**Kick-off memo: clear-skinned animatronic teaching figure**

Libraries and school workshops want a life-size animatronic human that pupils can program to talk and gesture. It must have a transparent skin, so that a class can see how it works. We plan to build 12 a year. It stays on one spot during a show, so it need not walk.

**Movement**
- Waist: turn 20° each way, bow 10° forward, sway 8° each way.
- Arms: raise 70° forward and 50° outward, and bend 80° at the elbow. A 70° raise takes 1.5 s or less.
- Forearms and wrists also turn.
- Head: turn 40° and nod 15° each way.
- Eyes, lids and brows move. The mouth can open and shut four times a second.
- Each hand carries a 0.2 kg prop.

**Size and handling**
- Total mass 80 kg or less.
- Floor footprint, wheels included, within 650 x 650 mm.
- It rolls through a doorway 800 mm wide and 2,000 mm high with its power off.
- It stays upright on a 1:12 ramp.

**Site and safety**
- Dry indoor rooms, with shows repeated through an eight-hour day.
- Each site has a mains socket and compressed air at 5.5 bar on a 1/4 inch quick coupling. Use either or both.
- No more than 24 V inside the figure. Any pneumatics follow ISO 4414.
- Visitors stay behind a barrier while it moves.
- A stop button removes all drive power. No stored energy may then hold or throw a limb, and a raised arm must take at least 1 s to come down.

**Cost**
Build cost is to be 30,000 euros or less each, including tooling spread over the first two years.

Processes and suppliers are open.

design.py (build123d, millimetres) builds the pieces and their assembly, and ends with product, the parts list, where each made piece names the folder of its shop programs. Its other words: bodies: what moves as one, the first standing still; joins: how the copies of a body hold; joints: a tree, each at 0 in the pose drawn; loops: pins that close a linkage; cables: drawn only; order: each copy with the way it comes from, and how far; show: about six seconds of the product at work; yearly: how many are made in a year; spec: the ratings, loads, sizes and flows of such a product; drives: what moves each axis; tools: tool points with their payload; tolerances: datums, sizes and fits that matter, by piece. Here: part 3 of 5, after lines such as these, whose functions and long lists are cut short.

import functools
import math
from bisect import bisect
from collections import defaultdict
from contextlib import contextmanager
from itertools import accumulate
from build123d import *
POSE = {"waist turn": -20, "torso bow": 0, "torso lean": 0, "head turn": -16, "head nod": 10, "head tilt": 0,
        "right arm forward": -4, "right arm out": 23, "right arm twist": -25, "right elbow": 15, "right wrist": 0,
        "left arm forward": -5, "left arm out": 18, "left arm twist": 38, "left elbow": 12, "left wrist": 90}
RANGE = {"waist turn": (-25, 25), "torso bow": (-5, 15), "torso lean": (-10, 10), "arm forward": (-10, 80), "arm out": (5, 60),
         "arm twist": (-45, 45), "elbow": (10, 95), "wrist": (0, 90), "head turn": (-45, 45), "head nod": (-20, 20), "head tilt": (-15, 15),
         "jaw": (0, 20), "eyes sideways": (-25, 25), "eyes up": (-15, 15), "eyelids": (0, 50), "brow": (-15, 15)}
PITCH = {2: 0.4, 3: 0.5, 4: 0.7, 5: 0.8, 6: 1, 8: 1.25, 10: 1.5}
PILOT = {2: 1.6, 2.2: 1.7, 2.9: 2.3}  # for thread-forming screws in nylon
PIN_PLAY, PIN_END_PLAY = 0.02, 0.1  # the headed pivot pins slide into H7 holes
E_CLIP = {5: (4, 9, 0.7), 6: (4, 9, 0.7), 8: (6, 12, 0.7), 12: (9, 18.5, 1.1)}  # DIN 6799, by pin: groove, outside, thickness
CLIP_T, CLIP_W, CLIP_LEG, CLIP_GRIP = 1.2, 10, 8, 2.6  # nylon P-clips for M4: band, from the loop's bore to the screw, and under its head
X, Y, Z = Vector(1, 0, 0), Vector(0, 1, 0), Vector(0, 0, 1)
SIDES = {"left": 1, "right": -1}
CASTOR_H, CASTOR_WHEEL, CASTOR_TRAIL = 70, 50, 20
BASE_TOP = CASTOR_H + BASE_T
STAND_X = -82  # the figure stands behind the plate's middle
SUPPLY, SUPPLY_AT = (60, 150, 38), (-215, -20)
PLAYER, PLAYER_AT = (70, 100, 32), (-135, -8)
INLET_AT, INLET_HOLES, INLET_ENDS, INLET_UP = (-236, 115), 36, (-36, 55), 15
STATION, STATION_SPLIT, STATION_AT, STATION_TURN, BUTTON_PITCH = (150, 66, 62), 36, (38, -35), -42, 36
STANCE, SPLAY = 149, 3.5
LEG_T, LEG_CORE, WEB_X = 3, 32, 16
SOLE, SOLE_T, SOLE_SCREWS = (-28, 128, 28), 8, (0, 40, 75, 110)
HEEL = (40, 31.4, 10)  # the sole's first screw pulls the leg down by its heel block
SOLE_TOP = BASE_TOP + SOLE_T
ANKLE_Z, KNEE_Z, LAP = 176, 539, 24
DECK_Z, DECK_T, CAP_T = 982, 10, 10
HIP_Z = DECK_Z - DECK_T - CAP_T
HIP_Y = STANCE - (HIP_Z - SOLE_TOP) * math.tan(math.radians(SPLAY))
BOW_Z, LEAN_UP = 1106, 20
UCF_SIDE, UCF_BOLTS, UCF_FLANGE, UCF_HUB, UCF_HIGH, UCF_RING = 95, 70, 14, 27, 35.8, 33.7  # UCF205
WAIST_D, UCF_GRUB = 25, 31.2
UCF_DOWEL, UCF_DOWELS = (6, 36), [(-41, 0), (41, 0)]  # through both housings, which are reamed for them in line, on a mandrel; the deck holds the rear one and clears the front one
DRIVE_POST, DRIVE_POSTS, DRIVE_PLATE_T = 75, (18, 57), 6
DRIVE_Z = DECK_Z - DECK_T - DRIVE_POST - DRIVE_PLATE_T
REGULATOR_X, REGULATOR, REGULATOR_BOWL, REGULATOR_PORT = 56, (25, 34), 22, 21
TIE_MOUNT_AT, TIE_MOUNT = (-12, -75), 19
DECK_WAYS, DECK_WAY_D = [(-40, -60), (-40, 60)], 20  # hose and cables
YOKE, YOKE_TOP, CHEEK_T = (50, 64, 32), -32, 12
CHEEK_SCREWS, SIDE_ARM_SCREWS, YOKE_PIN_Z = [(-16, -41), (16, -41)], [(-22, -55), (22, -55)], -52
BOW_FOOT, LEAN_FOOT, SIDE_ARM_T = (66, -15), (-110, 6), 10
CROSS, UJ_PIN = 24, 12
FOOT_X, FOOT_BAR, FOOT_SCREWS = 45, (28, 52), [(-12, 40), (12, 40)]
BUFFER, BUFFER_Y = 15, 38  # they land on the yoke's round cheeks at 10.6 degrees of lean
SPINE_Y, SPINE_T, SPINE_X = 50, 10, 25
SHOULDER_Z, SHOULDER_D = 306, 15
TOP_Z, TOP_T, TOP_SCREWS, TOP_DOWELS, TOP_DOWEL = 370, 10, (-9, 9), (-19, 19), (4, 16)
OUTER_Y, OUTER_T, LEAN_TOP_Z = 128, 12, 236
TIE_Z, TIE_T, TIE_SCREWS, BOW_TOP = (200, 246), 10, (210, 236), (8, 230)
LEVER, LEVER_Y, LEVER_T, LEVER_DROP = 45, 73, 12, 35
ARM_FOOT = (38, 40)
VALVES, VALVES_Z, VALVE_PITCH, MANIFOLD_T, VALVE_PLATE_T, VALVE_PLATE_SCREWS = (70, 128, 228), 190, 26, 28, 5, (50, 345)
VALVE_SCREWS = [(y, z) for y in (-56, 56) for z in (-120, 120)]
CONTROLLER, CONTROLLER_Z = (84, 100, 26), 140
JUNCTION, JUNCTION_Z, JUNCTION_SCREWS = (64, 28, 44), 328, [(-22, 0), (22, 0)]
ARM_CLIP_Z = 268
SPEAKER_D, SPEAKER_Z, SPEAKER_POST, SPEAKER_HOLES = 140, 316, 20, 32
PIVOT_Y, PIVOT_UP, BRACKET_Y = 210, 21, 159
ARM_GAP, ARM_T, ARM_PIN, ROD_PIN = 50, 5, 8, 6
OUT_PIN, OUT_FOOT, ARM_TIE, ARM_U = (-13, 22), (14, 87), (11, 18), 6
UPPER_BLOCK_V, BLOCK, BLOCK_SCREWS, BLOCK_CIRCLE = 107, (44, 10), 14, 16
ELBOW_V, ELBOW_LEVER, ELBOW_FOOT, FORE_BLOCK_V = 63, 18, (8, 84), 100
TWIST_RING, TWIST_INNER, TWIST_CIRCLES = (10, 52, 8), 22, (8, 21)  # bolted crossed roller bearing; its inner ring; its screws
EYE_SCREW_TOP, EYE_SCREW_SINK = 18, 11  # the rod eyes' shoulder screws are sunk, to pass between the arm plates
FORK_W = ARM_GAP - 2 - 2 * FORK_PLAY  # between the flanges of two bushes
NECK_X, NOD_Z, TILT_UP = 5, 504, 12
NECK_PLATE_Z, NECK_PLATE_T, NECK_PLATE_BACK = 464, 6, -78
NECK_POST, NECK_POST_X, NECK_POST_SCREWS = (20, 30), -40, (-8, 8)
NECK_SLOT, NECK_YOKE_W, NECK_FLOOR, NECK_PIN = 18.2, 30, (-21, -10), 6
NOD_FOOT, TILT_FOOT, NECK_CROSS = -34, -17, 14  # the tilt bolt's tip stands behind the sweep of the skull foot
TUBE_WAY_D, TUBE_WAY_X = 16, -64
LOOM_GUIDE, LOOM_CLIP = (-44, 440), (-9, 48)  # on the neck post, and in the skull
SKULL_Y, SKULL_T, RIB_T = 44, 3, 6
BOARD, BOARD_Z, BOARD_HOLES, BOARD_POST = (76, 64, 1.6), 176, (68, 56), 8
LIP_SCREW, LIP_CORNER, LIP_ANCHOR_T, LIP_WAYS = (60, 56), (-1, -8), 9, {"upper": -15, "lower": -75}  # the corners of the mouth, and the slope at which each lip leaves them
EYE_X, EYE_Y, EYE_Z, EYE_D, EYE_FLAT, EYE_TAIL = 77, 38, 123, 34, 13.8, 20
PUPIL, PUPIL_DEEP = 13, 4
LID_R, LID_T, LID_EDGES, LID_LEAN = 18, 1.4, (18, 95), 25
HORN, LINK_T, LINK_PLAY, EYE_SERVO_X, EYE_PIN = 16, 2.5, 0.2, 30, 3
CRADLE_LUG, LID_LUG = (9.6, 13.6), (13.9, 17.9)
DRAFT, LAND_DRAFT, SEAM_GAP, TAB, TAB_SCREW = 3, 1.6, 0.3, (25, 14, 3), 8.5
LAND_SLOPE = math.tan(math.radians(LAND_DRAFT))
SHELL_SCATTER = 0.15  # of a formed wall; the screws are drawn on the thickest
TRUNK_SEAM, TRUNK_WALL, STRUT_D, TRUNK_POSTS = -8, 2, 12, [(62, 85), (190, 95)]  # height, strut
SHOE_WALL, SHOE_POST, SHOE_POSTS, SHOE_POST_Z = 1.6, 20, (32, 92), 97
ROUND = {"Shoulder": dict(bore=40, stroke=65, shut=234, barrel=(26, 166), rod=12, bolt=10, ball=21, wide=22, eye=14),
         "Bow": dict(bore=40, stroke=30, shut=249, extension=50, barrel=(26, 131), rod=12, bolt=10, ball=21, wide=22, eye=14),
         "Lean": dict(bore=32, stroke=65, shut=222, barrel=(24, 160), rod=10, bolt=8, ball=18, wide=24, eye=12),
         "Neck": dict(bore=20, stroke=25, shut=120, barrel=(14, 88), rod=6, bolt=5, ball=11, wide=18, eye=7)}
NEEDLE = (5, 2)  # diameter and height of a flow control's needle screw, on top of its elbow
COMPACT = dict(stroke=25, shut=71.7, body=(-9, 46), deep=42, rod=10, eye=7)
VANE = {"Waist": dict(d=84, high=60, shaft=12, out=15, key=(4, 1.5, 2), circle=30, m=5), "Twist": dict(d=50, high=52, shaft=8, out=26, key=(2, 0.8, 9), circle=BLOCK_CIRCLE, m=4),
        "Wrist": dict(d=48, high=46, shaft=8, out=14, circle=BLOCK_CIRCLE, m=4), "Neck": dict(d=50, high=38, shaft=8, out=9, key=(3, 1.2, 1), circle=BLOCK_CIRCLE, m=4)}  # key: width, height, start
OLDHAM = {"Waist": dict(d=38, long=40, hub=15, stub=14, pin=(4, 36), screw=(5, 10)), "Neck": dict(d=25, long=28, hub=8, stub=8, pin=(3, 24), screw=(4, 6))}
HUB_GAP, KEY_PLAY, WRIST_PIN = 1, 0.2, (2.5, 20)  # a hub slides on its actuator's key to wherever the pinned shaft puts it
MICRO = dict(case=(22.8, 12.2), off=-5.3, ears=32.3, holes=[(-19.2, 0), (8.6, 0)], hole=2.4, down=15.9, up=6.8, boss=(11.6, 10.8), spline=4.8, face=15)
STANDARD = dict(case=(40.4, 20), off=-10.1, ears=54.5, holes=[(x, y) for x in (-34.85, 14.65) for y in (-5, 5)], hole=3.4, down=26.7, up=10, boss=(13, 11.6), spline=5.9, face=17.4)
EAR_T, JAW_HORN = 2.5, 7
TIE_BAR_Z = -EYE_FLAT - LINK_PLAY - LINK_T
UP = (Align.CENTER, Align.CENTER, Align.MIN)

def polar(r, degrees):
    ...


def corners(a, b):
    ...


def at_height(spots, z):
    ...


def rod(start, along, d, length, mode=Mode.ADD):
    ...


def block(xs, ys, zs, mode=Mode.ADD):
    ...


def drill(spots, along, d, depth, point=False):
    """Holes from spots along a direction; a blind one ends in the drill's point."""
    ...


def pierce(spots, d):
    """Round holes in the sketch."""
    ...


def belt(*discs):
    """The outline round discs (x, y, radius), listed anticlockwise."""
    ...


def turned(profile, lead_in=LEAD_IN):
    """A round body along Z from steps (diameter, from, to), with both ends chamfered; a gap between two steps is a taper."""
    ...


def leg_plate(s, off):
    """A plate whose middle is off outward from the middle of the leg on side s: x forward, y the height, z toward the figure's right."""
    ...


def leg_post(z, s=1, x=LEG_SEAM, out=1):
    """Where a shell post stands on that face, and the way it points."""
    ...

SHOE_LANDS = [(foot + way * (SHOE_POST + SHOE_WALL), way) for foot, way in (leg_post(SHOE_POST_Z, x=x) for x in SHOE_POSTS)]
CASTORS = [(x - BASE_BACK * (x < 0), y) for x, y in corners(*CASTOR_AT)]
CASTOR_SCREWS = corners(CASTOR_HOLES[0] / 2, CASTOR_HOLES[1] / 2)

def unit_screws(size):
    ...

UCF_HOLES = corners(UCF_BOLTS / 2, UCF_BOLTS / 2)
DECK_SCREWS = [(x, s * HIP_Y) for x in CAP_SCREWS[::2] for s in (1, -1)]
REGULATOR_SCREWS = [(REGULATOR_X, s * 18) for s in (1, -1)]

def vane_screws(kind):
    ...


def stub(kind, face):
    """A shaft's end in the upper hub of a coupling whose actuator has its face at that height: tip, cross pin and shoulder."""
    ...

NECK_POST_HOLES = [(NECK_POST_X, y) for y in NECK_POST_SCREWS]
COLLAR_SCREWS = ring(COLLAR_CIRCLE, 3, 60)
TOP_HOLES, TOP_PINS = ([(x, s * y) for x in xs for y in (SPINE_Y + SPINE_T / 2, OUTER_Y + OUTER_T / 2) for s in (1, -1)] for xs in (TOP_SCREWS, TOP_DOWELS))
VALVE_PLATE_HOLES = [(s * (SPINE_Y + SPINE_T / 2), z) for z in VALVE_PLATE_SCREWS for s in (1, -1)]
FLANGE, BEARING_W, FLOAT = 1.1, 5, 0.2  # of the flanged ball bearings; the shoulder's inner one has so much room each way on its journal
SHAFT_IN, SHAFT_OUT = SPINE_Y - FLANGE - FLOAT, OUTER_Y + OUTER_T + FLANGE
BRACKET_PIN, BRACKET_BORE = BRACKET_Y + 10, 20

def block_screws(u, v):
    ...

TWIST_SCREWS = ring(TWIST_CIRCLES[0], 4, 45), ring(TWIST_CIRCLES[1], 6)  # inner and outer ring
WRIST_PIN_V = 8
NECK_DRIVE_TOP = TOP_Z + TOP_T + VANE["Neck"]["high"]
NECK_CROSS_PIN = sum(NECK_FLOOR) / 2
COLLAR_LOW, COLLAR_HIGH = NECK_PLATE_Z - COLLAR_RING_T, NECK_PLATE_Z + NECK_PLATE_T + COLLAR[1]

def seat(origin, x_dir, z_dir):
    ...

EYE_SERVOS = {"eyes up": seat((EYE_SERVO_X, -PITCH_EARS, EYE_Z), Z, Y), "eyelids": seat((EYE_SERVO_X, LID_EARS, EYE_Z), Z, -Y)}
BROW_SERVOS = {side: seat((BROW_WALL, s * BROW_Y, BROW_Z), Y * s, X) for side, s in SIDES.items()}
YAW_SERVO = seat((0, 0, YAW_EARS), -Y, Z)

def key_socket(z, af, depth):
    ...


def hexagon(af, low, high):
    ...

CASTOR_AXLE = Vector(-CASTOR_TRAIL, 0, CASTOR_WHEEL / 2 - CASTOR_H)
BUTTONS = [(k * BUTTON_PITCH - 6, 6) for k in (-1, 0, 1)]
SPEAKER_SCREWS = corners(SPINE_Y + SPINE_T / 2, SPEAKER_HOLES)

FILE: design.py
def fittings(ports):
    """Two meter-out flow controls, as push-in elbows for 4 mm tube, with the sensor's plug between them, as the actuator is supplied."""
    for (at, out, way), d in zip(ports, (8, 6, 8)):
        rod(at - out * 2, out, d, 12)
        rod(at + out * 6, way, d - 1, 10)
    for at, out, _ in ports[::2]:
        rod(at + out * 10, out, *NEEDLE)


def ball_eye(size, way):
    """An eye round the origin with its bore along Y and its shank along Z."""
    rod((0, -size["bolt"] / 2, 0), Y, 2 * size["eye"], size["bolt"])
    add(Solid.make_cone(size["bolt"] / 2, size["rod"] * 0.7, size["barrel"][0] + 1 - size["eye"] * 0.7, Plane(Z * (way * size["eye"] * 0.7), z_dir=Z * way)))
    add(Solid.make_sphere(size["ball"] / 2 + 0.03), mode=Mode.SUBTRACT)


def round_ports(kind):
    bore, (low, high) = ROUND[kind]["bore"], ROUND[kind]["barrel"]
    if kind == "Neck":
        return [(Vector(*polar(bore / 2 + 1, a), z), Vector(polar(1, a)), -Z) for a, z in ((-32, low + 22), (0, low + 38), (32, high - 20))]
    middle = 180 if kind == "Shoulder" else 90  # the shoulders' elbows face the back, away from the chest shell
    return [(Vector(*polar(bore / 2 + 1, middle + a), z), Vector(polar(1, middle + a)), Z) for a, z in ((12, low + 16), (0, (low + high) / 2 - 13), (-12, high - 42))]


def piston_top(size):
    """From the rear eye, with the cylinder shut; the piston is 0.4 bores long, as is the head."""
    return size["barrel"][1] - size["bore"] * 0.4 - size["stroke"] - 0.1

def make_round_barrel(kind):
    size, bore = ROUND[kind], ROUND[kind]["bore"]
    (low, high), cap = size["barrel"], bore * 0.4
    with BuildPart() as barrel:
        ball_eye(size, 1)
        add(Solid.make_cone(bore * 0.3, bore / 2 + 1, bore * 0.2, Plane.XY.offset(low)))
        rod((0, 0, low + bore * 0.2), Z, bore + 2, high - cap - low - bore * 0.2)
        fittings(round_ports(kind))
        drill([(0, 0, piston_top(size) - cap - 0.1)], Z, bore, high)
    return barrel.part


def make_round_head(kind):
    size, bore = ROUND[kind], ROUND[kind]["bore"]
    high, cap = size["barrel"][1], bore * 0.4
    with BuildPart() as head:
        turned([(bore * 1.1 + 3, high - cap - 4, high), (size["rod"] * 1.8, high, high + 5)], 0.8)
        drill([(0, 0, high - cap)], -Z, bore + 2, 4)
        drill([(0, 0, high - cap)], Z, size["rod"] + 0.1, cap + 5)
    return head.part


def make_round_rod(kind):
    """From its eye at the origin down to the piston."""
    size, bore = ROUND[kind], ROUND[kind]["bore"]
    piston, extension = piston_top(size) - size["shut"], size.get("extension", 0)
    with BuildPart() as part:
        ball_eye(size, -1)
        rod((0, 0, -size["barrel"][0]), -Z, size["rod"] * 1.4, size["barrel"][0] * 0.4)
        for down in {0, extension}:  # lock nuts
            hexagon(size["rod"] * 1.45, -size["barrel"][0] * 1.7 - down, -size["barrel"][0] * 1.4 - down)
        rod((0, 0, piston), Z, size["rod"], -piston - size["barrel"][0])
        rod((0, 0, piston), -Z, bore - 0.1, bore * 0.4)
    return part.part


def make_round_ball(kind):
    size = ROUND[kind]
    with BuildPart() as ball:
        Sphere(size["ball"] / 2)
        rod((0, 0, -size["wide"] / 2), Z, size["bolt"] * 1.3 + 0.3, size["wide"])
        drill([(0, 0, -size["wide"])], Z, size["bolt"], 2 * size["wide"])
    return ball.part


COMPACT_PORTS = [(Vector(-COMPACT["deep"] / 2, y, 16), -X, Z) for y in (-9, 0, 9)]


def make_compact_body():
    """Its rear pin is the Y axis, the rod comes out along Z."""
    (low, high), wide = COMPACT["body"], ARM_GAP - 0.4
    with BuildPart() as body:
        for a, b, less in ((low, low + 5, 0), (low + 5, low + 5.6, 1), (low + 5.6, high, 0)):
            with BuildSketch(Plane.XY.offset(a)):
                RectangleRounded(COMPACT["deep"] - less, wide - less, 2)
            extrude(amount=b - a)
        fittings(COMPACT_PORTS)
        drill([(0, -wide / 2, 0)], Y, ROD_PIN + 0.05, wide)
        drill([(0, 0, high - 6)], -Z, 32, COMPACT["stroke"] + 8.2)
        drill([(0, 0, high)], -Z, COMPACT["rod"] + 0.1, 7)
        drill([(0, 0, high)], -Z, 22, 1.5)
        drill([(x, y, low) for x, y in [(0, 0), *corners(COMPACT["deep"] / 2 - 5, wide / 2 - 6)]], Z, 5, 3)  # the end cap's screws and vent
        drill([(COMPACT["deep"] / 2, 0, low + 9)], -X, 4, 1)
    return body.part


def make_compact_rod():
    piston = COMPACT["body"][1] - 6.1 - COMPACT["stroke"] - COMPACT["shut"]
    with BuildPart() as part:
        rod((0, -6, 0), Y, 2 * COMPACT["eye"], 12)
        rod((0, 0, -4), -Z, COMPACT["rod"], -piston - 4)
        rod((0, 0, piston), -Z, 31.9, 8)
        drill([(0, -6, 0)], Y, ROD_PIN + 0.05, 12)
    return part.part


def vane_ports(kind):
    size = VANE[kind]
    if kind == "Twist":
        return [(Vector(-33, y, -12), -X, -Z) for y in (9, 0, -9)]
    if kind == "Neck":
        return [(Vector(0, size["d"] / 2, z), Y, -X) for z in (-28, -19, -10)]
    return [(Vector(*polar(size["d"] / 2, a), -size["high"] * 0.55), Vector(polar(1, a)), Z) for a in (162, 180, 198)]


def make_vane_body(kind):
    """The shaft leaves its front face, z = 0, along Z. The waist's hangs by that face, the others by their back."""
    size = VANE[kind]
    d, high = size["d"], size["high"]
    with BuildPart() as body:
        turned([(d, -high, 0)], 1)
        if kind == "Twist":
            block((-33, 33), (-22, 22), (7 - high, -1))
            block((-22, 22), (-35, 35), (9 - high, -3))
            for x, y in corners(23, 23):  # tie rods in the notches
                rod((x, y, 9 - high), Z, 5, high - 12)
            drill([(0, 0, 0)], -Z, TWIST_INNER + 6, 0.5)
            drill(at_height(TWIST_SCREWS[1], 0), -Z, 3, 8)
        if kind == "Wrist":
            rod((0, 0, -18), Z, d + 2, 7)  # sensor strap and rail
            block((d / 2 - 2, d / 2 + 2), (-2.5, 2.5), (2 - high, -18))
        fittings(vane_ports(kind))
        drill([(0, 0, 0)], -Z, size["shaft"] + 0.06, high - 8)
        drill([(0, 0, -12)], -Z, size["shaft"] + 8.2, high - 26)
        face = 0 if kind == "Waist" else -high
        drill(at_height(vane_screws(kind), face), -Z if kind == "Waist" else Z, size["m"], 10)
    return body.part


def make_vane_shaft(kind):
    """With its key, as supplied; the wrist's has a cross hole."""
    size = VANE[kind]
    d, high = size["shaft"], size["high"]
    with BuildPart() as shaft:
        turned([(d, 8.1 - high, 14.05 - high), (d + 8, 14.05 - high, -12.05), (d, -12.05, 0), (d - PIN_PLAY, 0, size["out"])])
        if "key" in size:
            wide, proud, start = size["key"]
            block((0, d / 2 + proud), (0.01 - wide / 2, wide / 2 - 0.01), (start, size["out"] - 0.5))
        else:
            drill([(-d, 0, WRIST_PIN_V)], X, WRIST_PIN[0], 2 * d)
    return shaft.part


def servo_case(size):
    with BuildPart() as case:
        with Locations((size["off"], 0, -size["down"])):
            Box(*size["case"], size["down"] + size["up"], align=UP)
        with Locations((size["off"], 0, 0)):
            Box(size["ears"], size["case"][1], EAR_T, align=UP)
        rod((0, 0, 0), Z, *size["boss"])
        drill(at_height(size["holes"], 0), Z, size["hole"], EAR_T)
        drill([(0, 0, size["boss"][1])], -Z, size["spline"] + 0.1, 6)
        drill([(0, 0, size["boss"][1] - 3)], -Z, size["spline"] + 2.2, 3)
    return case.part


def servo_spline(size):
    top = size["boss"][1]
    rod((0, 0, top - 5.95), Z, size["spline"] + 2, 2.9)
    rod((0, 0, top - 4), Z, size["spline"], 7)


def make_pupil():
    with BuildPart() as pupil:
        Sphere(EYE_D / 2)
        add(Solid.make_cylinder(PUPIL / 2, PUPIL_DEEP + 1, Plane.YZ.offset(EYE_D / 2 - PUPIL_DEEP)), mode=Mode.INTERSECT)
    return pupil.part


def make_micro_servo_case():
    return servo_case(MICRO)


def make_micro_servo_spline():
    with BuildPart() as output:
        servo_spline(MICRO)
        drill([(0, 0, MICRO["boss"][1] + 3)], -Z, 2, 5)
    return output.part


def servo_horn(reach):
    with BuildPart() as output:
        servo_spline(MICRO)
        rod((0, 0, MICRO["face"]), -Z, 7.2, 3.7)
        with BuildSketch(Plane.XY.offset(MICRO["face"])):
            add(belt((0, 0, 3.4), (reach, 0, 2.6)))
            pierce([(reach, 0)], PILOT[2])
        extrude(amount=-2)
    return output.part


def make_micro_servo_horn():
    return servo_horn(HORN)


def make_micro_servo_long_horn():
    return servo_horn(EYE_TAIL)


def make_jaw_servo_case():
    return servo_case(STANDARD)


def make_jaw_servo_horn():
    with BuildPart() as output:
        servo_spline(STANDARD)
        rod((0, 0, STANDARD["face"]), -Z, 9, 5)
        rod((0, 0, STANDARD["face"]), -Z, 19.5, 3)
        drill([(0, s * JAW_HORN, STANDARD["face"]) for s in (1, -1)], -Z, 3, 3)
    return output.part


def shoulder_screw(d, shoulder, m, thread, head):
    """The shoulder's end is z = 0."""
    with BuildPart() as screw:
        turned([(m, -thread, 0), (d, 0, shoulder), (head, shoulder, shoulder + 0.55 * d)], 0.2)
        key_socket(shoulder + 0.55 * d, d / 2, 0.35 * d)
    return screw.part


def make_pivot_screw():
    return shoulder_screw(3, LINK_T + 2 * LINK_PLAY, 2, 4, 5)


def make_jaw_screw():
    return shoulder_screw(5, 16, 4, 6, 9)


def make_rod_eye_screw(gap):
    """ISO 7379, 6 with M5: its shoulder ends on the far side of a gap."""
    shoulder = EYE_SCREW_TOP + gap / 2
    with BuildPart() as screw:
        turned([(ROD_PIN - 1, -9.5, 0), (ROD_PIN - PIN_PLAY, 0, shoulder), (10, shoulder, shoulder + 4.5)])
        key_socket(shoulder + 4.5, 3, 2.5)
    return screw.part


# ================================================================ where each copy sits, in the order of assembly
COPIES, BODIES, STANDARD_PARTS = defaultdict(list), defaultdict(list), {}
JOINS, JOINTS, LOOPS, DRIVES, BENCHES, PORTS = [], [], [], [], [[]], {}


def xyz(v):
    return [round(c, 4) for c in v]


def point(frame, *at):
    return (frame * Pos(*at)).position


def heading(frame, v):
    return point(frame, Vector(v)) - frame.position


def facing(frame, at, way):
    """A place on a frame whose Z axis points that way."""
    return frame * Plane(at, z_dir=way).location


def across_x(frame, x):
    return frame * Pos(x, 0, 0) * Plane.YZ.location


def across_y(frame, y0, y1):
    return frame * Pos(0, max(y0, y1), 0) * Plane.XZ.location


def copy(piece, body, place):
    COPIES[piece].append(place)
    BODIES[body].append(name := f"{piece}-{len(COPIES[piece])}")
    return name


def step(names, way, travel):
    """way: where they come from, or a list of straight moves from their place outward."""
    course = {"path": [xyz(move) for move in way]} if isinstance(way, list) else {"from": xyz(way), "travel": travel}
    BENCHES[-1].append({"put": names, **(course if BENCHES[-1] else {})})
    return names


def moves_on(frame, way):
    return [heading(frame, move) for move in way] if isinstance(way, list) else heading(frame, way)


def put(piece, body, place, way=Z, travel=40):
    """One copy, which comes from that way in its own coordinates."""
    return step([copy(piece, body, place)], moves_on(place, way), travel)[0]


def unit(parts, way, travel=60):
    """The parts (piece, body, place) of one bought unit."""
    return step([copy(*part) for part in parts], way, travel)


@contextmanager
def aside(name, way, travel=60):
    """What is put together on the bench first."""
    BENCHES.append([])
    yield
    steps = BENCHES.pop()
    BENCHES[-1].append({"group": name, "steps": steps})
    step(["@" + name], way, travel)


def join(how, one, *others):
    JOINS.extend([one, other, how] for other in others)


# Screws in metal go in with medium thread locker; it is kept off the PETG, which it would craze.
SCREWS = {"Cap screw": "ISO4762 M", "Button screw": "ISO7380 M", "Countersunk screw": "ISO10642 M", "Set screw": "ISO4026 M", "Tapping screw": "TAPPING ", "Dowel pin": "ISO2338 "}


def screws(kind, m, length, body, frame, spots, way, travel=3):
    """Screws whose heads bear at the spots of a frame and face that way."""
    piece = f"{kind} {'M' * SCREWS[kind].endswith('M')}{m}x{length}"
    STANDARD_PARTS[piece] = {"bought": f"{SCREWS[kind]}{m}x{length}", "finish": "stainless steel"}
    return step([copy(piece, body, facing(frame, p, way)) for p in spots], heading(frame, way), length + travel)


def pin(d, length, body, frame, middle, way, *held_in, how="press"):
    name, = screws("Dowel pin", d, length, body, frame, [Vector(middle) - way * (length / 2)], way, travel=10)
    join(how, name, *held_in)
    return name


def dowels(size, body, frame, spots, plate):
    """Pressed into a plate on the bench; the spots are their lower ends."""
    join("press", plate, *screws("Dowel pin", *size, body, frame, spots, Z, travel=10))


def pivot(d, grip, body, frame, middle, way, opening):
    """A headed pin that slides in by hand from that way; its E-clip goes on from the side, opening first."""
    piece, (groove, *_) = f"Pivot pin {d}x{grip}", E_CLIP[d]
    STANDARD_PARTS[piece] = {"bought": f"headed pivot pin {d} g6 x {grip} with a groove for DIN 6799 {groove}", "material": "steel C45", "finish": "blackened steel"}
    STANDARD_PARTS[f"E-clip {groove}"] = {"bought": f"DIN6799 {groove}", "finish": "blackened steel"}
    put(piece, body, facing(frame, Vector(middle) + way * (grip / 2), way), travel=grip + 10)
    put(f"E-clip {groove}", body, frame * seat(Vector(middle) - way * (grip / 2 + PIN_END_PLAY), opening, -way), -X, 2 * d)


def p_clip(d, body, place, length):
    """place: at its screw, with Z out of the wall and X away from its loop."""
    STANDARD_PARTS[f"P-clip {d}"] = {"bought": f"nylon P-clip {d} mm, {CLIP_W} wide, M4, black", "material": "PA6", "finish": "black plastic", "flexible": True}
    put(f"P-clip {d}", body, place, travel=12)
    screws("Button screw", 4, length, body, place, [(0, 0, CLIP_GRIP)], Z)


def cross_pin(d, length, body, frame, middle, way, hub, shaft):
    """A slotted spring pin, sold a tenth oversize: it is tapped in and out with the hub backed, which spares the shaft's bearings."""
    piece = f"Spring pin {d}x{length}"
    STANDARD_PARTS[piece] = {"bought": f"slotted spring pin ISO 8752 {d} x {length}", "material": "spring steel", "finish": "blackened steel"}
    join("press", put(piece, body, facing(frame, Vector(middle) - way * (length / 2), way), travel=length + 10), hub, shaft)


def bush(piece, body, frame, at, way, housing, course=None):
    join("press", *step([copy(piece, body, facing(frame, at, way))], moves_on(frame, course or way), 14), housing)


def thread(male, m, start, end, pitch=None):
    return {"male": male, "d": m, "pitch": pitch or PITCH[m], "from": xyz(start), "to": xyz(end)}


def posts(length, body, frame, spots, way, m):
    piece = f"Hexagon post M{m}x{length}"
    STANDARD_PARTS[piece] = {"bought": f"hexagon standoff M{m}, male and female, {length} long", "material": "stainless steel 303", "finish": "stainless steel",
                             "threads": [thread(True, m, (0, 0, 0), (0, 0, -1.5 * m)), thread(False, m, (0, 0, length), (0, 0, length - min(2.5 * m, length - 2)))]}
    return step([copy(piece, body, facing(frame, p, way)) for p in spots], heading(frame, way), 14)


def locked_post(length, body, frame, foot, way, plate):
    """An M4 post in a thin tapped plate, with a nut behind it."""
    posts(length, body, frame, [foot], way, 4)
    put("Thin nut M4", body, facing(frame, foot - way * plate, -way), travel=6)


def ball_bearing(size, outer_body, inner_body, place, housing, travel=10):
    outer, inner_ring = unit([(f"Bearing {size} outer ring", outer_body, place), (f"Bearing {size} inner ring", inner_body, place)], heading(place, Z), travel)
    join("press", outer, housing)
    return inner_ring


def hinge(name, on, moves, frame, axis, at=(0, 0, 0), kind=None):
    JOINTS.append({"name": name, "type": "hinge", "on": on, "moves": moves, "at": xyz(point(frame, at)), "axis": xyz(heading(frame, axis))})
    if kind:
        JOINTS[-1]["range"] = [end - POSE.get(name, 0) for end in RANGE[kind]]


def drive(joint, by, rated, peak, speed):
    DRIVES.append({"joint": joint, "by": by, "rated": rated, "peak": peak, "speed": speed})


def aimed(at, z, y):
    z = z.normalized()
    return Plane(at, x_dir=y.cross(z).normalized(), z_dir=z).location


def mouths(body, place, ports):
    """Where the tubes leave an actuator's elbows."""
    return [(body, point(place, at + out * 6 + way * 10), heading(place, way)) for at, out, way in ports]


def stroke(name, on, foot, head, size):
    out = (head - foot).length - size["shut"]
    JOINTS.append({"name": f"{name} stroke", "type": "slide", "on": on, "moves": f"{name} rod", "at": xyz(foot), "axis": xyz((head - foot).normalized()),
                   "range": [round(-out, 2), round(size["stroke"] - out, 2)]})


def round_cylinder(name, size, foot, head, side, way, flat=False):
    """foot and head: (body, the ball's place, with Z along its bolt). side: where the barrel's Y axis points."""
    a, b, kind = foot[1].position, head[1].position, f"{size} cylinder"
    barrel, top = aimed(a, b - a, side), heading(head[1], Z)
    parts = unit([(f"{kind} barrel", f"{name} barrel", barrel), (f"{kind} head", f"{name} barrel", barrel), (f"{kind} rod", f"{name} rod", aimed(b, b - a, top)),
                  (f"{kind} ball", *foot), (f"{kind} ball", *head)], way, 80)
    join("crimp", *parts[:2])
    JOINTS.append({"name": f"{name} swing", "type": "hinge" if flat else "ball", "on": foot[0], "moves": f"{name} barrel", "at": xyz(a),
                   "axis": xyz(heading(foot[1], Z) if flat else (b - a).normalized())})
    stroke(name, f"{name} barrel", a, b, ROUND[size])
    LOOPS.append({"between": [f"{name} rod", head[0]], "at": xyz(b), "axis": xyz(top), **({} if flat else {"type": "ball"})})
    PORTS[name] = mouths(f"{name} barrel", barrel, round_ports(size))
    return parts


def eye_bolt(size, body, ball, length):
    screws("Cap screw", ROUND[size]["bolt"], length, body, ball, [(0, 0, ROUND[size]["wide"] / 2)], Z)


def compact_cylinder(name, on, a, to, b, axis, way):
    body = aimed(a, b - a, axis)
    parts = unit([("Compact cylinder body", f"{name} barrel", body), ("Compact cylinder rod", f"{name} rod", aimed(b, b - a, axis))], way, 70)
    hinge(f"{name} swing", on, f"{name} barrel", body, Y)
    stroke(name, f"{name} barrel", a, b, COMPACT)
    LOOPS.append({"between": [f"{name} rod", to], "at": xyz(b), "axis": xyz(axis)})
    PORTS[name] = mouths(f"{name} barrel", body, COMPACT_PORTS)
    return parts


def vane(name, kind, on, place, moves, turned_place, way):
    PORTS[name] = mouths(on, place, vane_ports(kind))
    return unit([(f"{kind} actuator body", on, place), (f"{kind} actuator shaft", moves, turned_place)], heading(place, way), 40)


def coupling(kind, body, place, shaft):
    """place: the actuator's face, turned with its shaft. The coupling is pinned on the driven shaft."""
    size = OLDHAM[kind]
    hub = put(f"{kind} coupling", body, place * Pos(0, 0, HUB_GAP), -Z, 20)
    cross_pin(*size["pin"], body, place, (0, 0, stub(kind, 0)[1]), Y, hub, shaft)


def key_screw(kind, body, place):
    """It takes the play out of the key in a coupling's lower hub."""
    m, length = OLDHAM[kind]["screw"]
    screws("Set screw", m, length, body, place, [(VANE[kind]["shaft"] / 2 + VANE[kind]["key"][1] + length, 0, HUB_GAP + OLDHAM[kind]["hub"] / 2)], X)


def seam_tab(body, frame, foot, way, post, along=X):
    place = frame * seat(foot + way * post, along, way)
    put("Seam tab", body, place, travel=10)
    screws("Countersunk screw", 4, 10, body, place, [(0, 0, TAB[2])], Z)


def seam_screws(body, frame, way, lands, spare=0):
    for middle, normal in lands:
        screws("Button screw", 3, 6, body, frame, [middle + X * (way * TAB_SCREW) + normal * (LAND_SLOPE * (TAB[0] / 2 - TAB_SCREW + 2) + SHELL_SCATTER + spare)], normal)


def shell(piece, body, frame, way, lands, travel, spare=0, crown=()):
    put(piece, body, frame, X * way, travel)
    seam_screws(body, frame, way, lands, spare)
    for middle, normal in crown:
        screws("Button screw", 3, 6, body, frame, [middle + normal * (SHELL_SCATTER + spare)], normal)


def flipped(v):
    return Vector(v.X, -v.Y, v.Z)


FLOOR = Location()
STAND = Pos(STAND_X, 0, 0)
WAIST = STAND * Pos(0, 0, BOW_Z) * Rot(0, 0, POSE["waist turn"])
BOWED = WAIST * Rot(0, POSE["torso bow"], 0)
TORSO = BOWED * Pos(0, 0, LEAN_UP) * Rot(POSE["torso lean"], 0, 0)
NECK = TORSO * Pos(NECK_X, 0, NOD_Z) * Rot(0, 0, POSE["head turn"])
NECK_KEYED = NECK * Pos(0, 0, NECK_DRIVE_TOP - NOD_Z)
NODDED = NECK * Rot(0, POSE["head nod"], 0)
SKULL = NODDED * Pos(0, 0, TILT_UP) * Rot(POSE["head tilt"], 0, 0)
EYES = SKULL * Pos(EYE_X, 0, EYE_Z)
REGULATOR_PLACE = STAND * Pos(REGULATOR_X, 0, DRIVE_Z + DRIVE_PLATE_T)
STATION_PLACE = Pos(*STATION_AT, BASE_TOP) * Rot(0, 0, STATION_TURN)


def grip_place(z):
    """On the back of the left leg's rear web, with Z up the leg."""
    return STAND * Pos(-WEB_X - LEG_T, STANCE - (z - SOLE_TOP) * math.tan(math.radians(SPLAY)), z) * Rot(SPLAY, 0, 0)


@functools.cache
def arm_frames(side):
    """Shoulder shaft, bracket, upper arm, twist actuator, elbow fork, forearm, wrist actuator and hand."""
    s, angle = SIDES[side], lambda axis: POSE[f"{side} {axis}"]
    about = Rot(0, 0, 90 - 90 * s)
    shaft = TORSO * Pos(0, 0, SHOULDER_Z) * Rot(0, -angle("arm forward"), 0)
    upper = shaft * about * Pos(0, PIVOT_Y, PIVOT_UP) * Rot(angle("arm out"), 0, 0)
    twister = upper * Pos(0, ARM_U, -UPPER_BLOCK_V - BLOCK[1] - VANE["Twist"]["high"]) * about
    fork = twister * Rot(0, 0, -s * angle("arm twist"))
    fore = fork * Pos(0, 0, -ELBOW_V) * Rot(0, -angle("elbow"), 0)
    wrist = fore * Pos(0, 0, -FORE_BLOCK_V - BLOCK[1] - VANE["Wrist"]["high"])
    return shaft, shaft * about, upper, twister, fork, fore, wrist, wrist * Rot(0, 0, s * angle("wrist"))


def arm_clips(side):
    """Bore and place of the clips on the shoulder plate, at both ends of the upper arm's rear plate, and on the forearm."""
    s, (_, _, upper, _, _, fore, _, _) = SIDES[side], arm_frames(side)
    ahead, rear = upper * Rot(0, 0, 90 - 90 * s), ARM_GAP / 2 + ARM_T
    (u, v), (x, z) = block_screws(ARM_U, UPPER_BLOCK_V)[0], block_screws(0, FORE_BLOCK_V)[1]
    return [(17, TORSO * seat((-SPINE_X, s * (OUTER_Y + OUTER_T / 2), ARM_CLIP_Z), -Z, -X)), (17, ahead * seat((-rear, s * ARM_TIE[0], -ARM_TIE[1]), Y.rotate(Axis.X, 25 * s) * s, -X)),
            (15, ahead * seat((-rear, s * u, v), Y * s, -X)), (9, fore * seat((x, -s * rear, z), X, Y * -s))]


LOOM_CLIPS = [(15, TORSO * seat((LOOM_GUIDE[0], -NECK_POST[1] / 2, LOOM_GUIDE[1]), X, -Y)), (12, SKULL * seat((LOOM_CLIP[0], -SKULL_Y, LOOM_CLIP[1]), X, Y))]


def fit_base():
    plate = put("Base plate", "stand", Pos(0, 0, CASTOR_H))
    for k, (x, y) in enumerate(CASTORS, 1):
        top, fork = Pos(x, y, CASTOR_H), Pos(x, y, CASTOR_H) * Rot(0, 0, math.copysign(90, y))
        unit([("Castor plate", "stand", top), ("Castor fork", f"castor {k}", fork), ("Castor wheel", f"wheel {k}", fork)], -Z, 20)
        screws("Button screw", 5, 14, "stand", top, at_height(CASTOR_SCREWS, -2), -Z)
        hinge(f"castor {k}", "stand", f"castor {k}", fork, Z)
        hinge(f"wheel {k}", f"castor {k}", f"wheel {k}", fork, Y, CASTOR_AXLE)
    for piece, size, at in (("Power supply", SUPPLY, SUPPLY_AT), ("Show player", PLAYER, PLAYER_AT)):
        put(piece, "stand", Pos(*at, BASE_TOP))
        screws("Cap screw", 4, 12, "stand", Pos(*at, BASE_TOP), at_height(unit_screws(size), 3), Z)
    put("Air inlet", "stand", Pos(*INLET_AT, BASE_TOP))
    screws("Cap screw", 4, 12, "stand", Pos(*INLET_AT, BASE_TOP), [(0, s * INLET_HOLES / 2, 3) for s in (1, -1)], Z)
    buttons = [STATION_PLACE * Pos(x, y, STATION[2]) for x, y in BUTTONS]
    box, *_ = unit([("Station base", "stand", STATION_PLACE), ("Station lid", "stand", STATION_PLACE), *(("Button bezel", "stand", p) for p in buttons),
                    *((f"{colour} button", "stand", p) for colour, p in zip(("Amber", "Red", "Green"), buttons))], Z)
    join("rests", box, plate)


def fit_leg(side):
    """The nuts are projection welded, the seams TIG."""
    s, half = SIDES[side], LEG_CORE / 2
    plate = lambda off: STAND * leg_plate(s, off)
    shins, laps = (half + LEG_T / 2, -half - LEG_T / 2), (half + 1.5 * LEG_T, -half - 1.5 * LEG_T)
    up = heading(plate(0), Y)

    def lap_screws(z):
        for way, off in zip((-s, s), shins):
            screws("Button screw", 6, 12, "stand", plate(off), [(0, z, LEG_T * (0.5 + 1.5 * way))], Z * way)

    def shin(off, inward):
        with aside(f"{side} {'outer' if off > 0 else 'inner'} shin plate", heading(plate(off), Z * -inward), 40):
            name = put("Shin plate", "stand", plate(off))
            for z in (ANKLE_Z, KNEE_Z):
                join("weld", put("Weld nut M6", "stand", facing(plate(off), (0, z, LEG_T * (inward > 0)), Z * inward)), name)
        return name

    with aside(f"{side} foot", Z):
        sole = put("Sole", "stand", STAND * Pos(0, s * STANCE, BASE_TOP))
        join("weld", sole, *(put("Foot plate", "stand", plate(off), Y) for off in laps))
        for x in SHOE_POSTS:
            foot, way = leg_post(SHOE_POST_Z, s, x)
            locked_post(SHOE_POST, "stand", STAND, foot, way, LEG_T)
    screws("Cap screw", 8, 20, "stand", STAND, [(x, s * STANCE, CASTOR_H) for x in SOLE_SCREWS[1:]], -Z)
    put(f"{side.title()} shoe", "stand", STAND, Z, 130)
    for middle, normal in SHOE_LANDS:
        head = middle + normal * SHELL_SCATTER
        screws("Button screw", 4, 6, "stand", STAND, [head if s > 0 else flipped(head)], normal if s > 0 else flipped(normal))
    with aside(f"{side} leg", up, 130):
        first = shin(shins[1], -s)
        webs = [put("Leg web", "stand", STAND * Pos(0, s * STANCE, 0) * Rot(0, 0, 90 - 90 * s) * across_x(FLOOR, x), X) for x in (WEB_X, -WEB_X - LEG_T)]
        heel_y = s * (STANCE - HEEL[2] / 2 * math.tan(math.radians(SPLAY)))
        heel = put("Heel block", "stand", STAND * Pos(SOLE_SCREWS[0], heel_y, SOLE_TOP), Y * s)
        walls = [first, shin(shins[0], s), put("Thigh plate", "stand", plate(laps[0]), Z * -s), put("Thigh plate", "stand", plate(laps[1]), Z * s)]
        for web in webs:
            join("weld", web, *walls)
        join("weld", heel, *walls[:2])
        join("weld", put("Hip cap", "stand", STAND * Pos(0, s * HIP_Y, HIP_Z)), *walls[2:])
        lap_screws(KNEE_Z)
    screws("Cap screw", 8, 30, "stand", STAND, [(SOLE_SCREWS[0], heel_y, CASTOR_H)], -Z)
    lap_screws(ANKLE_Z)


def fit_waist():
    under = DECK_Z - DECK_T
    with aside("deck", Z):
        deck = put("Deck", "stand", STAND * Pos(0, 0, under))
        dowels(UCF_DOWEL, "stand", STAND, at_height(UCF_DOWELS[:1], under + (DECK_T - UCF_DOWEL[1]) / 2), deck)
    join("glue", put("Cable tie mount", "stand", STAND * Pos(*TIE_MOUNT_AT, DECK_Z)), deck)
    for x, y in DECK_WAYS:
        bush("Cable bush 20", "stand", STAND, (x, y, DECK_Z), Z, deck)
    screws("Countersunk screw", 8, 20, "stand", STAND, at_height(DECK_SCREWS, DECK_Z), Z)
    rings = [WAIST * Pos(0, 0, DECK_Z - BOW_Z), WAIST * Pos(0, 0, under - BOW_Z) * Rot(180, 0, 0)]
    housings = [unit([("Bearing unit housing", "stand", housing), ("Bearing unit ring", "waist", turning)], heading(housing, Z), 40)[0]
                for housing, turning in zip((STAND * Pos(0, 0, DECK_Z), STAND * Pos(0, 0, under) * Rot(180, 0, 0)), rings)]
    pin(*UCF_DOWEL, "stand", STAND, (*UCF_DOWELS[1], under + DECK_T / 2), Z, *housings)
    step([copy("Washer M10", "stand", STAND * Pos(x, y, DECK_Z + UCF_FLANGE)) for x, y in UCF_HOLES], Z, 20)
    screws("Cap screw", 10, 55, "stand", STAND, at_height(UCF_HOLES, DECK_Z + UCF_FLANGE + 2), Z)
    step([copy("Lock nut M10", "stand", facing(STAND, (x, y, under - UCF_FLANGE), -Z)) for x, y in UCF_HOLES], -Z, 25)
    shaft = put("Waist shaft", "waist", WAIST, Z, 110)
    for turning in rings:
        screws("Set screw", 6, 5, "waist", turning, [(WAIST_D / 2 + 5, 0, UCF_GRUB)], X)
    keyed = WAIST * Pos(0, 0, DRIVE_Z - BOW_Z) * Rot(0, 0, 180)
    coupling("Waist", "waist", keyed, shaft)
    posts(DRIVE_POST, "stand", STAND, at_height(corners(*DRIVE_POSTS), under), -Z, 6)
    plate = STAND * Pos(0, 0, DRIVE_Z)
    with aside("waist drive", -Z, 70):
        put("Drive plate", "stand", plate)
        motor = vane("waist turn", "Waist", "stand", plate, "waist", keyed, -Z)
        screws("Button screw", 5, 14, "stand", plate, at_height(vane_screws("Waist"), DRIVE_PLATE_T), Z)
        put("Regulator", "stand", REGULATOR_PLACE, X)
        screws("Cap screw", 4, 12, "stand", plate, at_height(REGULATOR_SCREWS, 0), -Z)
    screws("Cap screw", 6, 16, "stand", plate, at_height(corners(*DRIVE_POSTS), 0), -Z)
    key_screw("Waist", "waist", keyed)
    hinge("waist turn", "stand", "waist", WAIST, Z, kind="waist turn")
    drive("waist turn", motor, 9, 13, 40)

    cross_pin(8, 50, "waist", WAIST, (0, 0, YOKE_PIN_Z), X, put("Yoke block", "waist", WAIST), shaft)

    def cheek(piece, s):
        with aside(piece.lower(), heading(WAIST, Y * s)):
            bush("Bush 12", "waist", WAIST, (0, s * YOKE[1] / 2, 0), Y * -s, put(piece, "waist", across_y(WAIST, s * YOKE[1] / 2, s * (YOKE[1] / 2 + CHEEK_T))))
        screws("Cap screw", 8, 25, "waist", WAIST, [(x, s * (YOKE[1] / 2 + CHEEK_T), z) for x, z in CHEEK_SCREWS], Y * s)

    cheek("Yoke cheek", -1)
    cheek("Bow arm", 1)
    with aside("waist cross", Z):
        middle = put("Waist cross", "waist cross", BOWED)
        for s in (1, -1):
            bush("Bush 12", "waist cross", BOWED, (s * CROSS / 2, 0, LEAN_UP), X * s, middle)
    pivot(UJ_PIN, YOKE[1] + 2 * CHEEK_T + 1, "waist cross", BOWED, (0, 0, 0), -Y, -Z)
    screws("Set screw", 6, 6, "waist cross", BOWED, [(CROSS / 2, 0, 0)], X)
    put("Lean arm", "waist", across_x(WAIST, -YOKE[0] / 2 - SIDE_ARM_T), -Z)
    screws("Cap screw", 8, 25, "waist", WAIST, [(-YOKE[0] / 2 - SIDE_ARM_T, y, z) for y, z in SIDE_ARM_SCREWS], -X)
    with aside("spine foot", heading(TORSO, Z)):
        put("Spine foot", "torso", TORSO)
        step([copy("Buffer", "torso", facing(TORSO, (0, s * BUFFER_Y, FOOT_BAR[0]), -Z)) for s in (1, -1)], heading(TORSO, -Z), 30)
    pivot(UJ_PIN, FOOT_X, "torso", TORSO, (0, 0, 0), X, Y)
    hinge("torso bow", "waist", "waist cross", WAIST, Y, kind="torso bow")
    hinge("torso lean", "waist cross", "torso", TORSO, X, kind="torso lean")

def fit_trunk():
    outside, outer_face = SPINE_Y + SPINE_T, OUTER_Y + OUTER_T
    for side, s in SIDES.items():
        with aside(f"{side} spine plate", heading(TORSO, Y * s)):
            plate = put("Spine plate", "torso", across_y(TORSO, s * SPINE_Y, s * outside))
            ball_bearing("F6801", "torso", f"{side} shoulder", facing(TORSO, (0, s * SPINE_Y, SHOULDER_Z), Y * -s), plate)
            for level, (z, _) in zip(("Lower", "Upper"), TRUNK_POSTS):
                put(f"{level} shell strut", "torso", facing(TORSO, (TRUNK_SEAM, s * outside, z), Y * s))
            screws("Cap screw", 6, 20, "torso", TORSO, [(TRUNK_SEAM, s * SPINE_Y, z) for z, _ in TRUNK_POSTS], Y * -s)
        screws("Cap screw", 6, 20, "torso", TORSO, [(x, s * outside, z) for x, z in FOOT_SCREWS], Y * s)
    put("Tie plate", "torso", across_x(TORSO, -TIE_T / 2))
    for s in (1, -1):
        screws("Cap screw", 5, 20, "torso", TORSO, [(0, s * outside, z) for z in TIE_SCREWS], Y * s)
    for side, s in SIDES.items():
        body, (shaft_frame, sided) = f"{side} shoulder", arm_frames(side)[:2]
        with aside(f"{side} shoulder shaft", heading(TORSO, Y * s), 30):  # the inner ring is backed while the shaft is pressed in
            plate = put("Shoulder plate", "torso", across_y(TORSO, s * OUTER_Y, s * outer_face))
            journal = ball_bearing("F6803", "torso", body, facing(TORSO, (0, s * outer_face, SHOULDER_Z), Y * s), plate)
            shaft = put("Shoulder shaft", body, sided * seat((0, 0, 0), X, Y), Z, 110)
            join("press", shaft, journal)
            lever = put("Shoulder lever", body, across_y(shaft_frame, s * LEVER_Y, s * (LEVER_Y + LEVER_T)), Z * s, 45)
            cross_pin(5, 30, body, sided, (0, LEVER_Y + LEVER_T / 2, 0), -Z, lever, shaft)
            with aside(f"{side} shoulder bracket", heading(sided, Y)):
                bracket = put("Shoulder bracket", body, sided)
                for way in (1, -1):
                    bush("Bush 8", body, sided, (way * FORK_W / 2, PIVOT_Y, PIVOT_UP), X * way, bracket)
            cross_pin(5, 45, body, sided, (0, BRACKET_PIN, 0), X, bracket, shaft)
        put("Large washer M6", body, facing(sided, (0, SHAFT_IN, 0), -Y), travel=10)
        screws("Button screw", 6, 12, body, sided, [(0, SHAFT_IN - 1.6, 0)], -Y)
        p_clip(arm_clips(side)[0][0], "torso", arm_clips(side)[0][1], 10)
        hinge(f"{side} arm forward", "torso", body, shaft_frame, -Y, kind="arm forward")
    with aside("shoulder beam", heading(TORSO, Z)):  # its dowels line up all four bearing plates
        dowels(TOP_DOWEL, "torso", TORSO, at_height(TOP_PINS, TOP_Z + TOP_T - 1 - TOP_DOWEL[1]), put("Top plate", "torso", TORSO * Pos(0, 0, TOP_Z)))
        motor = vane("head turn", "Neck", "torso", TORSO * Pos(NECK_X, 0, NECK_DRIVE_TOP), "neck", NECK_KEYED, Z)
        screws("Cap screw", 4, 18, "torso", TORSO * Pos(NECK_X, 0, 0), at_height(vane_screws("Neck"), TOP_Z), -Z)
        put("Neck post", "torso", TORSO * Pos(NECK_POST_X, 0, TOP_Z + TOP_T))
        screws("Cap screw", 5, 20, "torso", TORSO, at_height(NECK_POST_HOLES, TOP_Z), -Z)
        p_clip(LOOM_CLIPS[0][0], "torso", LOOM_CLIPS[0][1], 10)
    screws("Button screw", 5, 20, "torso", TORSO, at_height(TOP_HOLES, TOP_Z + TOP_T), Z)
    drive("head turn", motor, 3, 3.7, 100)
    for side, s in SIDES.items():
        body, shaft_frame = f"{side} shoulder", arm_frames(side)[0]
        y, (x, z) = LEVER_Y + LEVER_T + ROUND["Shoulder"]["wide"] / 2, polar(LEVER, -LEVER_DROP)
        foot, head = facing(TORSO, (ARM_FOOT[0], s * y, ARM_FOOT[1]), Y * s), facing(shaft_frame, (x, s * y, z), Y * s)
        put("Spacer sleeve", "torso", foot * Pos(0, 0, outside - y))
        parts = round_cylinder(f"{side} arm forward", "Shoulder", ("torso", foot), (body, head), heading(TORSO, Y), heading(TORSO, X), flat=True)
        eye_bolt("Shoulder", "torso", foot, 60)
        eye_bolt("Shoulder", body, head, 35)
        drive(f"{side} arm forward", parts[::2][:2], 14, 19, 70)

    half = ROUND["Bow"]["wide"] / 2
    foot, head = facing(WAIST, (BOW_FOOT[0], YOKE[1] / 2 - half, BOW_FOOT[1]), -Y), facing(TORSO, (TIE_T / 2 + half, *BOW_TOP), X)
    parts = round_cylinder("torso bow", "Bow", ("waist", foot), ("torso", head), heading(WAIST, -Y), heading(TORSO, X))
    eye_bolt("Bow", "waist", foot, 35)
    eye_bolt("Bow", "torso", head, 35)
    drive("torso bow", parts[::2][:2], 28, 37, 30)
    half = ROUND["Lean"]["wide"] / 2
    foot, head = facing(WAIST, (-YOKE[0] / 2 - SIDE_ARM_T - half, *LEAN_FOOT), -X), facing(TORSO, (-SPINE_X - half, -OUTER_Y - OUTER_T / 2, LEAN_TOP_Z), -X)
    parts = round_cylinder("torso lean", "Lean", ("waist", foot), ("torso", head), heading(WAIST, -X), heading(TORSO, -X))
    eye_bolt("Lean", "waist", foot, 35)
    eye_bolt("Lean", "torso", head, 40)
    drive("torso lean", parts[::2][:2], 32, 43, 30)

    posts(SPEAKER_POST, "torso", TORSO, [(SPINE_X, y, SPEAKER_Z + z) for y, z in SPEAKER_SCREWS], X, 4)
    front = across_x(TORSO * Pos(0, 0, SPEAKER_Z), SPINE_X + SPEAKER_POST)
    put("Speaker", "torso", front, Z, 70)
    screws("Button screw", 4, 10, "torso", front, at_height(SPEAKER_SCREWS, 3), Z)
    with aside("valve plate", heading(TORSO, -X)):
        put("Valve plate", "torso", across_x(TORSO, -SPINE_X - VALVE_PLATE_T))
        put("Axis controller", "torso", CONTROLLER_PLACE)
        screws("Button screw", 4, 6, "torso", CONTROLLER_PLACE, at_height(unit_screws(CONTROLLER), 3), Z)
        put("Junction box", "torso", JUNCTION_PLACE)
        screws("Button screw", 4, 10, "torso", JUNCTION_PLACE, at_height(JUNCTION_SCREWS, -VALVE_PLATE_T), -Z)
    screws("Cap screw", 4, 12, "torso", TORSO, [(-SPINE_X - VALVE_PLATE_T, y, z) for y, z in VALVE_PLATE_HOLES], -X)
    put("Valve terminal", "torso", VALVE_PLACE)
    screws("Cap screw", 4, 8, "torso", VALVE_PLACE, at_height(VALVE_SCREWS, 4), Z)


VALVE_PLACE, JUNCTION_PLACE = (TORSO * seat((-SPINE_X - VALVE_PLATE_T, 0, z), -Y, -X) for z in (VALVES_Z, JUNCTION_Z))
CONTROLLER_PLACE = across_x(TORSO * Pos(0, 0, CONTROLLER_Z), -SPINE_X)
BOARD_PLACE = SKULL * seat((-RIB_T - BOARD_POST, 0, BOARD_Z), -Y, -X)


def fit_neck():
    middle = TORSO * Pos(NECK_X, 0, 0)
    with aside("neck bearing", heading(TORSO, Z), 30):  # each press is backed on the ring that it loads
        collar = put("Neck collar", "torso", middle * Pos(0, 0, COLLAR_HIGH) * Rot(180, 0, 0))
        lower = ball_bearing("F6801", "torso", "neck", facing(middle, (0, 0, COLLAR_LOW), -Z), collar)
        shaft = put("Neck shaft", "neck", NECK * Pos(0, 0, -NOD_Z), -Z, 50)  # a sleeve down the open bore backs the lower inner ring
        upper = ball_bearing("F6801", "torso", "neck", facing(middle, (0, 0, COLLAR_HIGH), Z), collar, 25)  # pressed on both rings at once, with shaft and collar backed
        join("press", shaft, lower, upper)
        coupling("Neck", "neck", NECK_KEYED, shaft)
        bush("Cable bush 16", "torso", TORSO, (TUBE_WAY_X, 0, NECK_PLATE_Z + NECK_PLATE_T), Z, put("Neck plate", "torso", TORSO * Pos(0, 0, NECK_PLATE_Z), -Z, 60))
        put("Neck ring", "torso", middle * Pos(0, 0, COLLAR_LOW), -Z, 50)
        screws("Cap screw", 4, 25, "torso", middle, at_height(COLLAR_SCREWS, COLLAR_LOW), -Z)
    screws("Button screw", 5, 16, "torso", TORSO, at_height(NECK_POST_HOLES, NECK_PLATE_Z + NECK_PLATE_T), Z)
    key_screw("Neck", "neck", NECK_KEYED)
    put("Neck shim", "neck", middle * Pos(0, 0, COLLAR_HIGH + FLANGE), travel=20)
    with aside("neck yoke", heading(NECK, Z), 30):
        yoke = put("Neck yoke", "neck", NECK)
        for s in (1, -1):
            bush("Bush 6", "neck", NECK, (0, s * NECK_SLOT / 2, 0), Y * -s, yoke, [Y * (-6 * s), Z * 30])
    cross_pin(3, NECK_YOKE_W, "neck", NECK, (0, 0, NECK_CROSS_PIN), Y, yoke, shaft)
    with aside("neck cross", heading(NECK, Z), 30):
        middle = put("Neck cross", "neck cross", NODDED)
        for s in (1, -1):
            bush("Bush 6", "neck cross", NODDED, (s * NECK_CROSS / 2, 0, TILT_UP), X * s, middle)
    pivot(NECK_PIN, NECK_YOKE_W + 1, "neck cross", NODDED, (0, 0, 0), -Y, -Z)
    screws("Set screw", 3, 4, "neck cross", NODDED, [(NECK_CROSS / 2, 0, 0)], X)
    put("Skull foot", "head", SKULL)
    pivot(NECK_PIN, 26, "head", SKULL, (0, 0, 0), X, -Z)
    hinge("head turn", "torso", "neck", NECK, Z, kind="head turn")
    hinge("head nod", "neck", "neck cross", NECK, Y, kind="head nod")
    hinge("head tilt", "neck cross", "head", SKULL, X, kind="head tilt")


def micro_servo(on, place, output, moves, turned_place, way, behind):
    """behind: its ears lie on the wall with their upper face."""
    parts = unit([("Micro servo case", on, place), (output, moves, turned_place)], way, 30)
    screws("Tapping screw", 2.2, 6.5, on, place, at_height(MICRO["holes"], 0 if behind else EAR_T), -Z if behind else Z)
    return parts


def pivot_screw(body, at, way, course=None):
    step([copy("Pivot screw", body, facing(EYES, at, way))], moves_on(EYES, course or way), 30)


def fit_face():
    top, back = -EYE_FLAT, EYE_SERVO_X - EYE_X
    links = {"eyes up": ("eye cradle", -1, CRADLE_LUG[0], 0, 300), "eyelids": ("eyelids", 1, LID_LUG[0], LID_LEAN, 400)}

    def eye_link(name):
        body, s, face, lean, _ = links[name]
        x, z = polar(HORN, 90 + lean)
        put("Eye link", f"{name} link", across_y(EYES * Pos(back + x, 0, z), s * (face - LINK_PLAY), s * (face - LINK_PLAY - LINK_T)), -X, 20)
        pivot_screw(body, (x, s * face, z), Y * -s, [Y * (-7 * s), Z * 30])
        hinge(f"{name} link", body, f"{name} link", EYES, Y, (x, s * face, z))

    def horn_screw(name):
        """Screw and driver come straight across from the far side, over the other servo."""
        _, s, face, lean, _ = links[name]
        x, z = polar(HORN, 90 + lean)
        pivot_screw(f"{name} horn", (back + x, s * face, z), Y * -s, [Y * (-70 * s)])
        LOOPS.append({"between": [f"{name} link", f"{name} horn"], "at": xyz(point(EYES, back + x, s * face, z)), "axis": xyz(heading(EYES, Y))})

    frame = put("Face frame", "head", SKULL)
    for name, (_, s, _, lean, speed) in links.items():
        place = SKULL * EYE_SERVOS[name]
        drive(name, micro_servo("head", place, "Micro servo horn", f"{name} horn", place * Rot(0, 0, s * lean), moves_on(SKULL, [X * 16, Y * (60 * s)]), True), 0.07, 0.2, speed)
        hinge(f"{name} horn", "head", f"{name} horn", place, Z, (0, 0, MICRO["boss"][1]))
    with aside("eye cradle", heading(SKULL, X), 90):
        put("Eye cradle", "eye cradle", EYES)
        yaw = micro_servo("eye cradle", EYES * YAW_SERVO, "Micro servo long horn", "eye horn", EYES * YAW_SERVO * Rot(0, 0, -90), heading(EYES, -X), True)
        put("Eye tie bar", "eye tie bar", EYES * Pos(-EYE_TAIL, 0, TIE_BAR_Z) * Rot(0, 0, 90), Y, 20)
        pivot_screw("eye horn", (-EYE_TAIL, 0, TIE_BAR_Z - LINK_PLAY), Z)
        eye_link("eyes up")
    horn_screw("eyes up")
    with aside("eyelids", heading(SKULL, X), 90):
        put("Eyelids", "eyelids", EYES)
        eye_link("eyelids")
    pin(EYE_PIN, 36, "head", EYES, (0, 0, 0), Y, frame, how="glue")
    horn_screw("eyelids")
    for side, s in SIDES.items():
        eye = EYES * Pos(0, s * EYE_Y, 0)
        with aside(f"{side} eye", moves_on(eye, [X * -17.3, Y * (60 * s)])):
            join("glue", put("Eyeball", f"{side} eye", eye), put("Pupil", f"{side} eye", eye, X, 10))
        for x in (0, -EYE_TAIL):
            pivot_screw(f"{side} eye", (x, s * EYE_Y, top), -Z)
        hinge("eyes sideways" if s > 0 else "right eye", "eye cradle", f"{side} eye", eye, Z, kind="eyes sideways" if s > 0 else None)
    hinge("eye tie bar", "left eye", "eye tie bar", EYES, Z, (-EYE_TAIL, EYE_Y, TIE_BAR_Z))
    hinge("eye horn", "eye cradle", "eye horn", EYES, Z, (0, 0, TIE_BAR_Z))
    LOOPS.extend({"between": ["eye tie bar", body], "at": xyz(point(EYES, -EYE_TAIL, y, TIE_BAR_Z)), "axis": xyz(heading(EYES, Z))} for body, y in (("right eye", -EYE_Y), ("eye horn", 0)))
    hinge("eyes up", "head", "eye cradle", EYES, -Y, kind="eyes up")
    hinge("eyelids", "head", "eyelids", EYES, Y, kind="eyelids")
    drive("eyes sideways", yaw, 0.07, 0.2, 300)
    for side in SIDES:
        place = SKULL * BROW_SERVOS[side]
        parts = micro_servo("head", place, "Micro servo spline", f"{side} brow", place, heading(place, Z), False)
        hinge(f"{side} brow", "head", f"{side} brow", place, Z * SIDES[side], (0, 0, MICRO["boss"][1]), "brow")
        drive(f"{side} brow", parts, 0.07, 0.2, 200)


def lip_anchor(s):
    return SKULL * Pos(LIP_SCREW[0], s * (SKULL_Y + SKULL_T + LIP_ANCHOR_T / 2), LIP_SCREW[1])
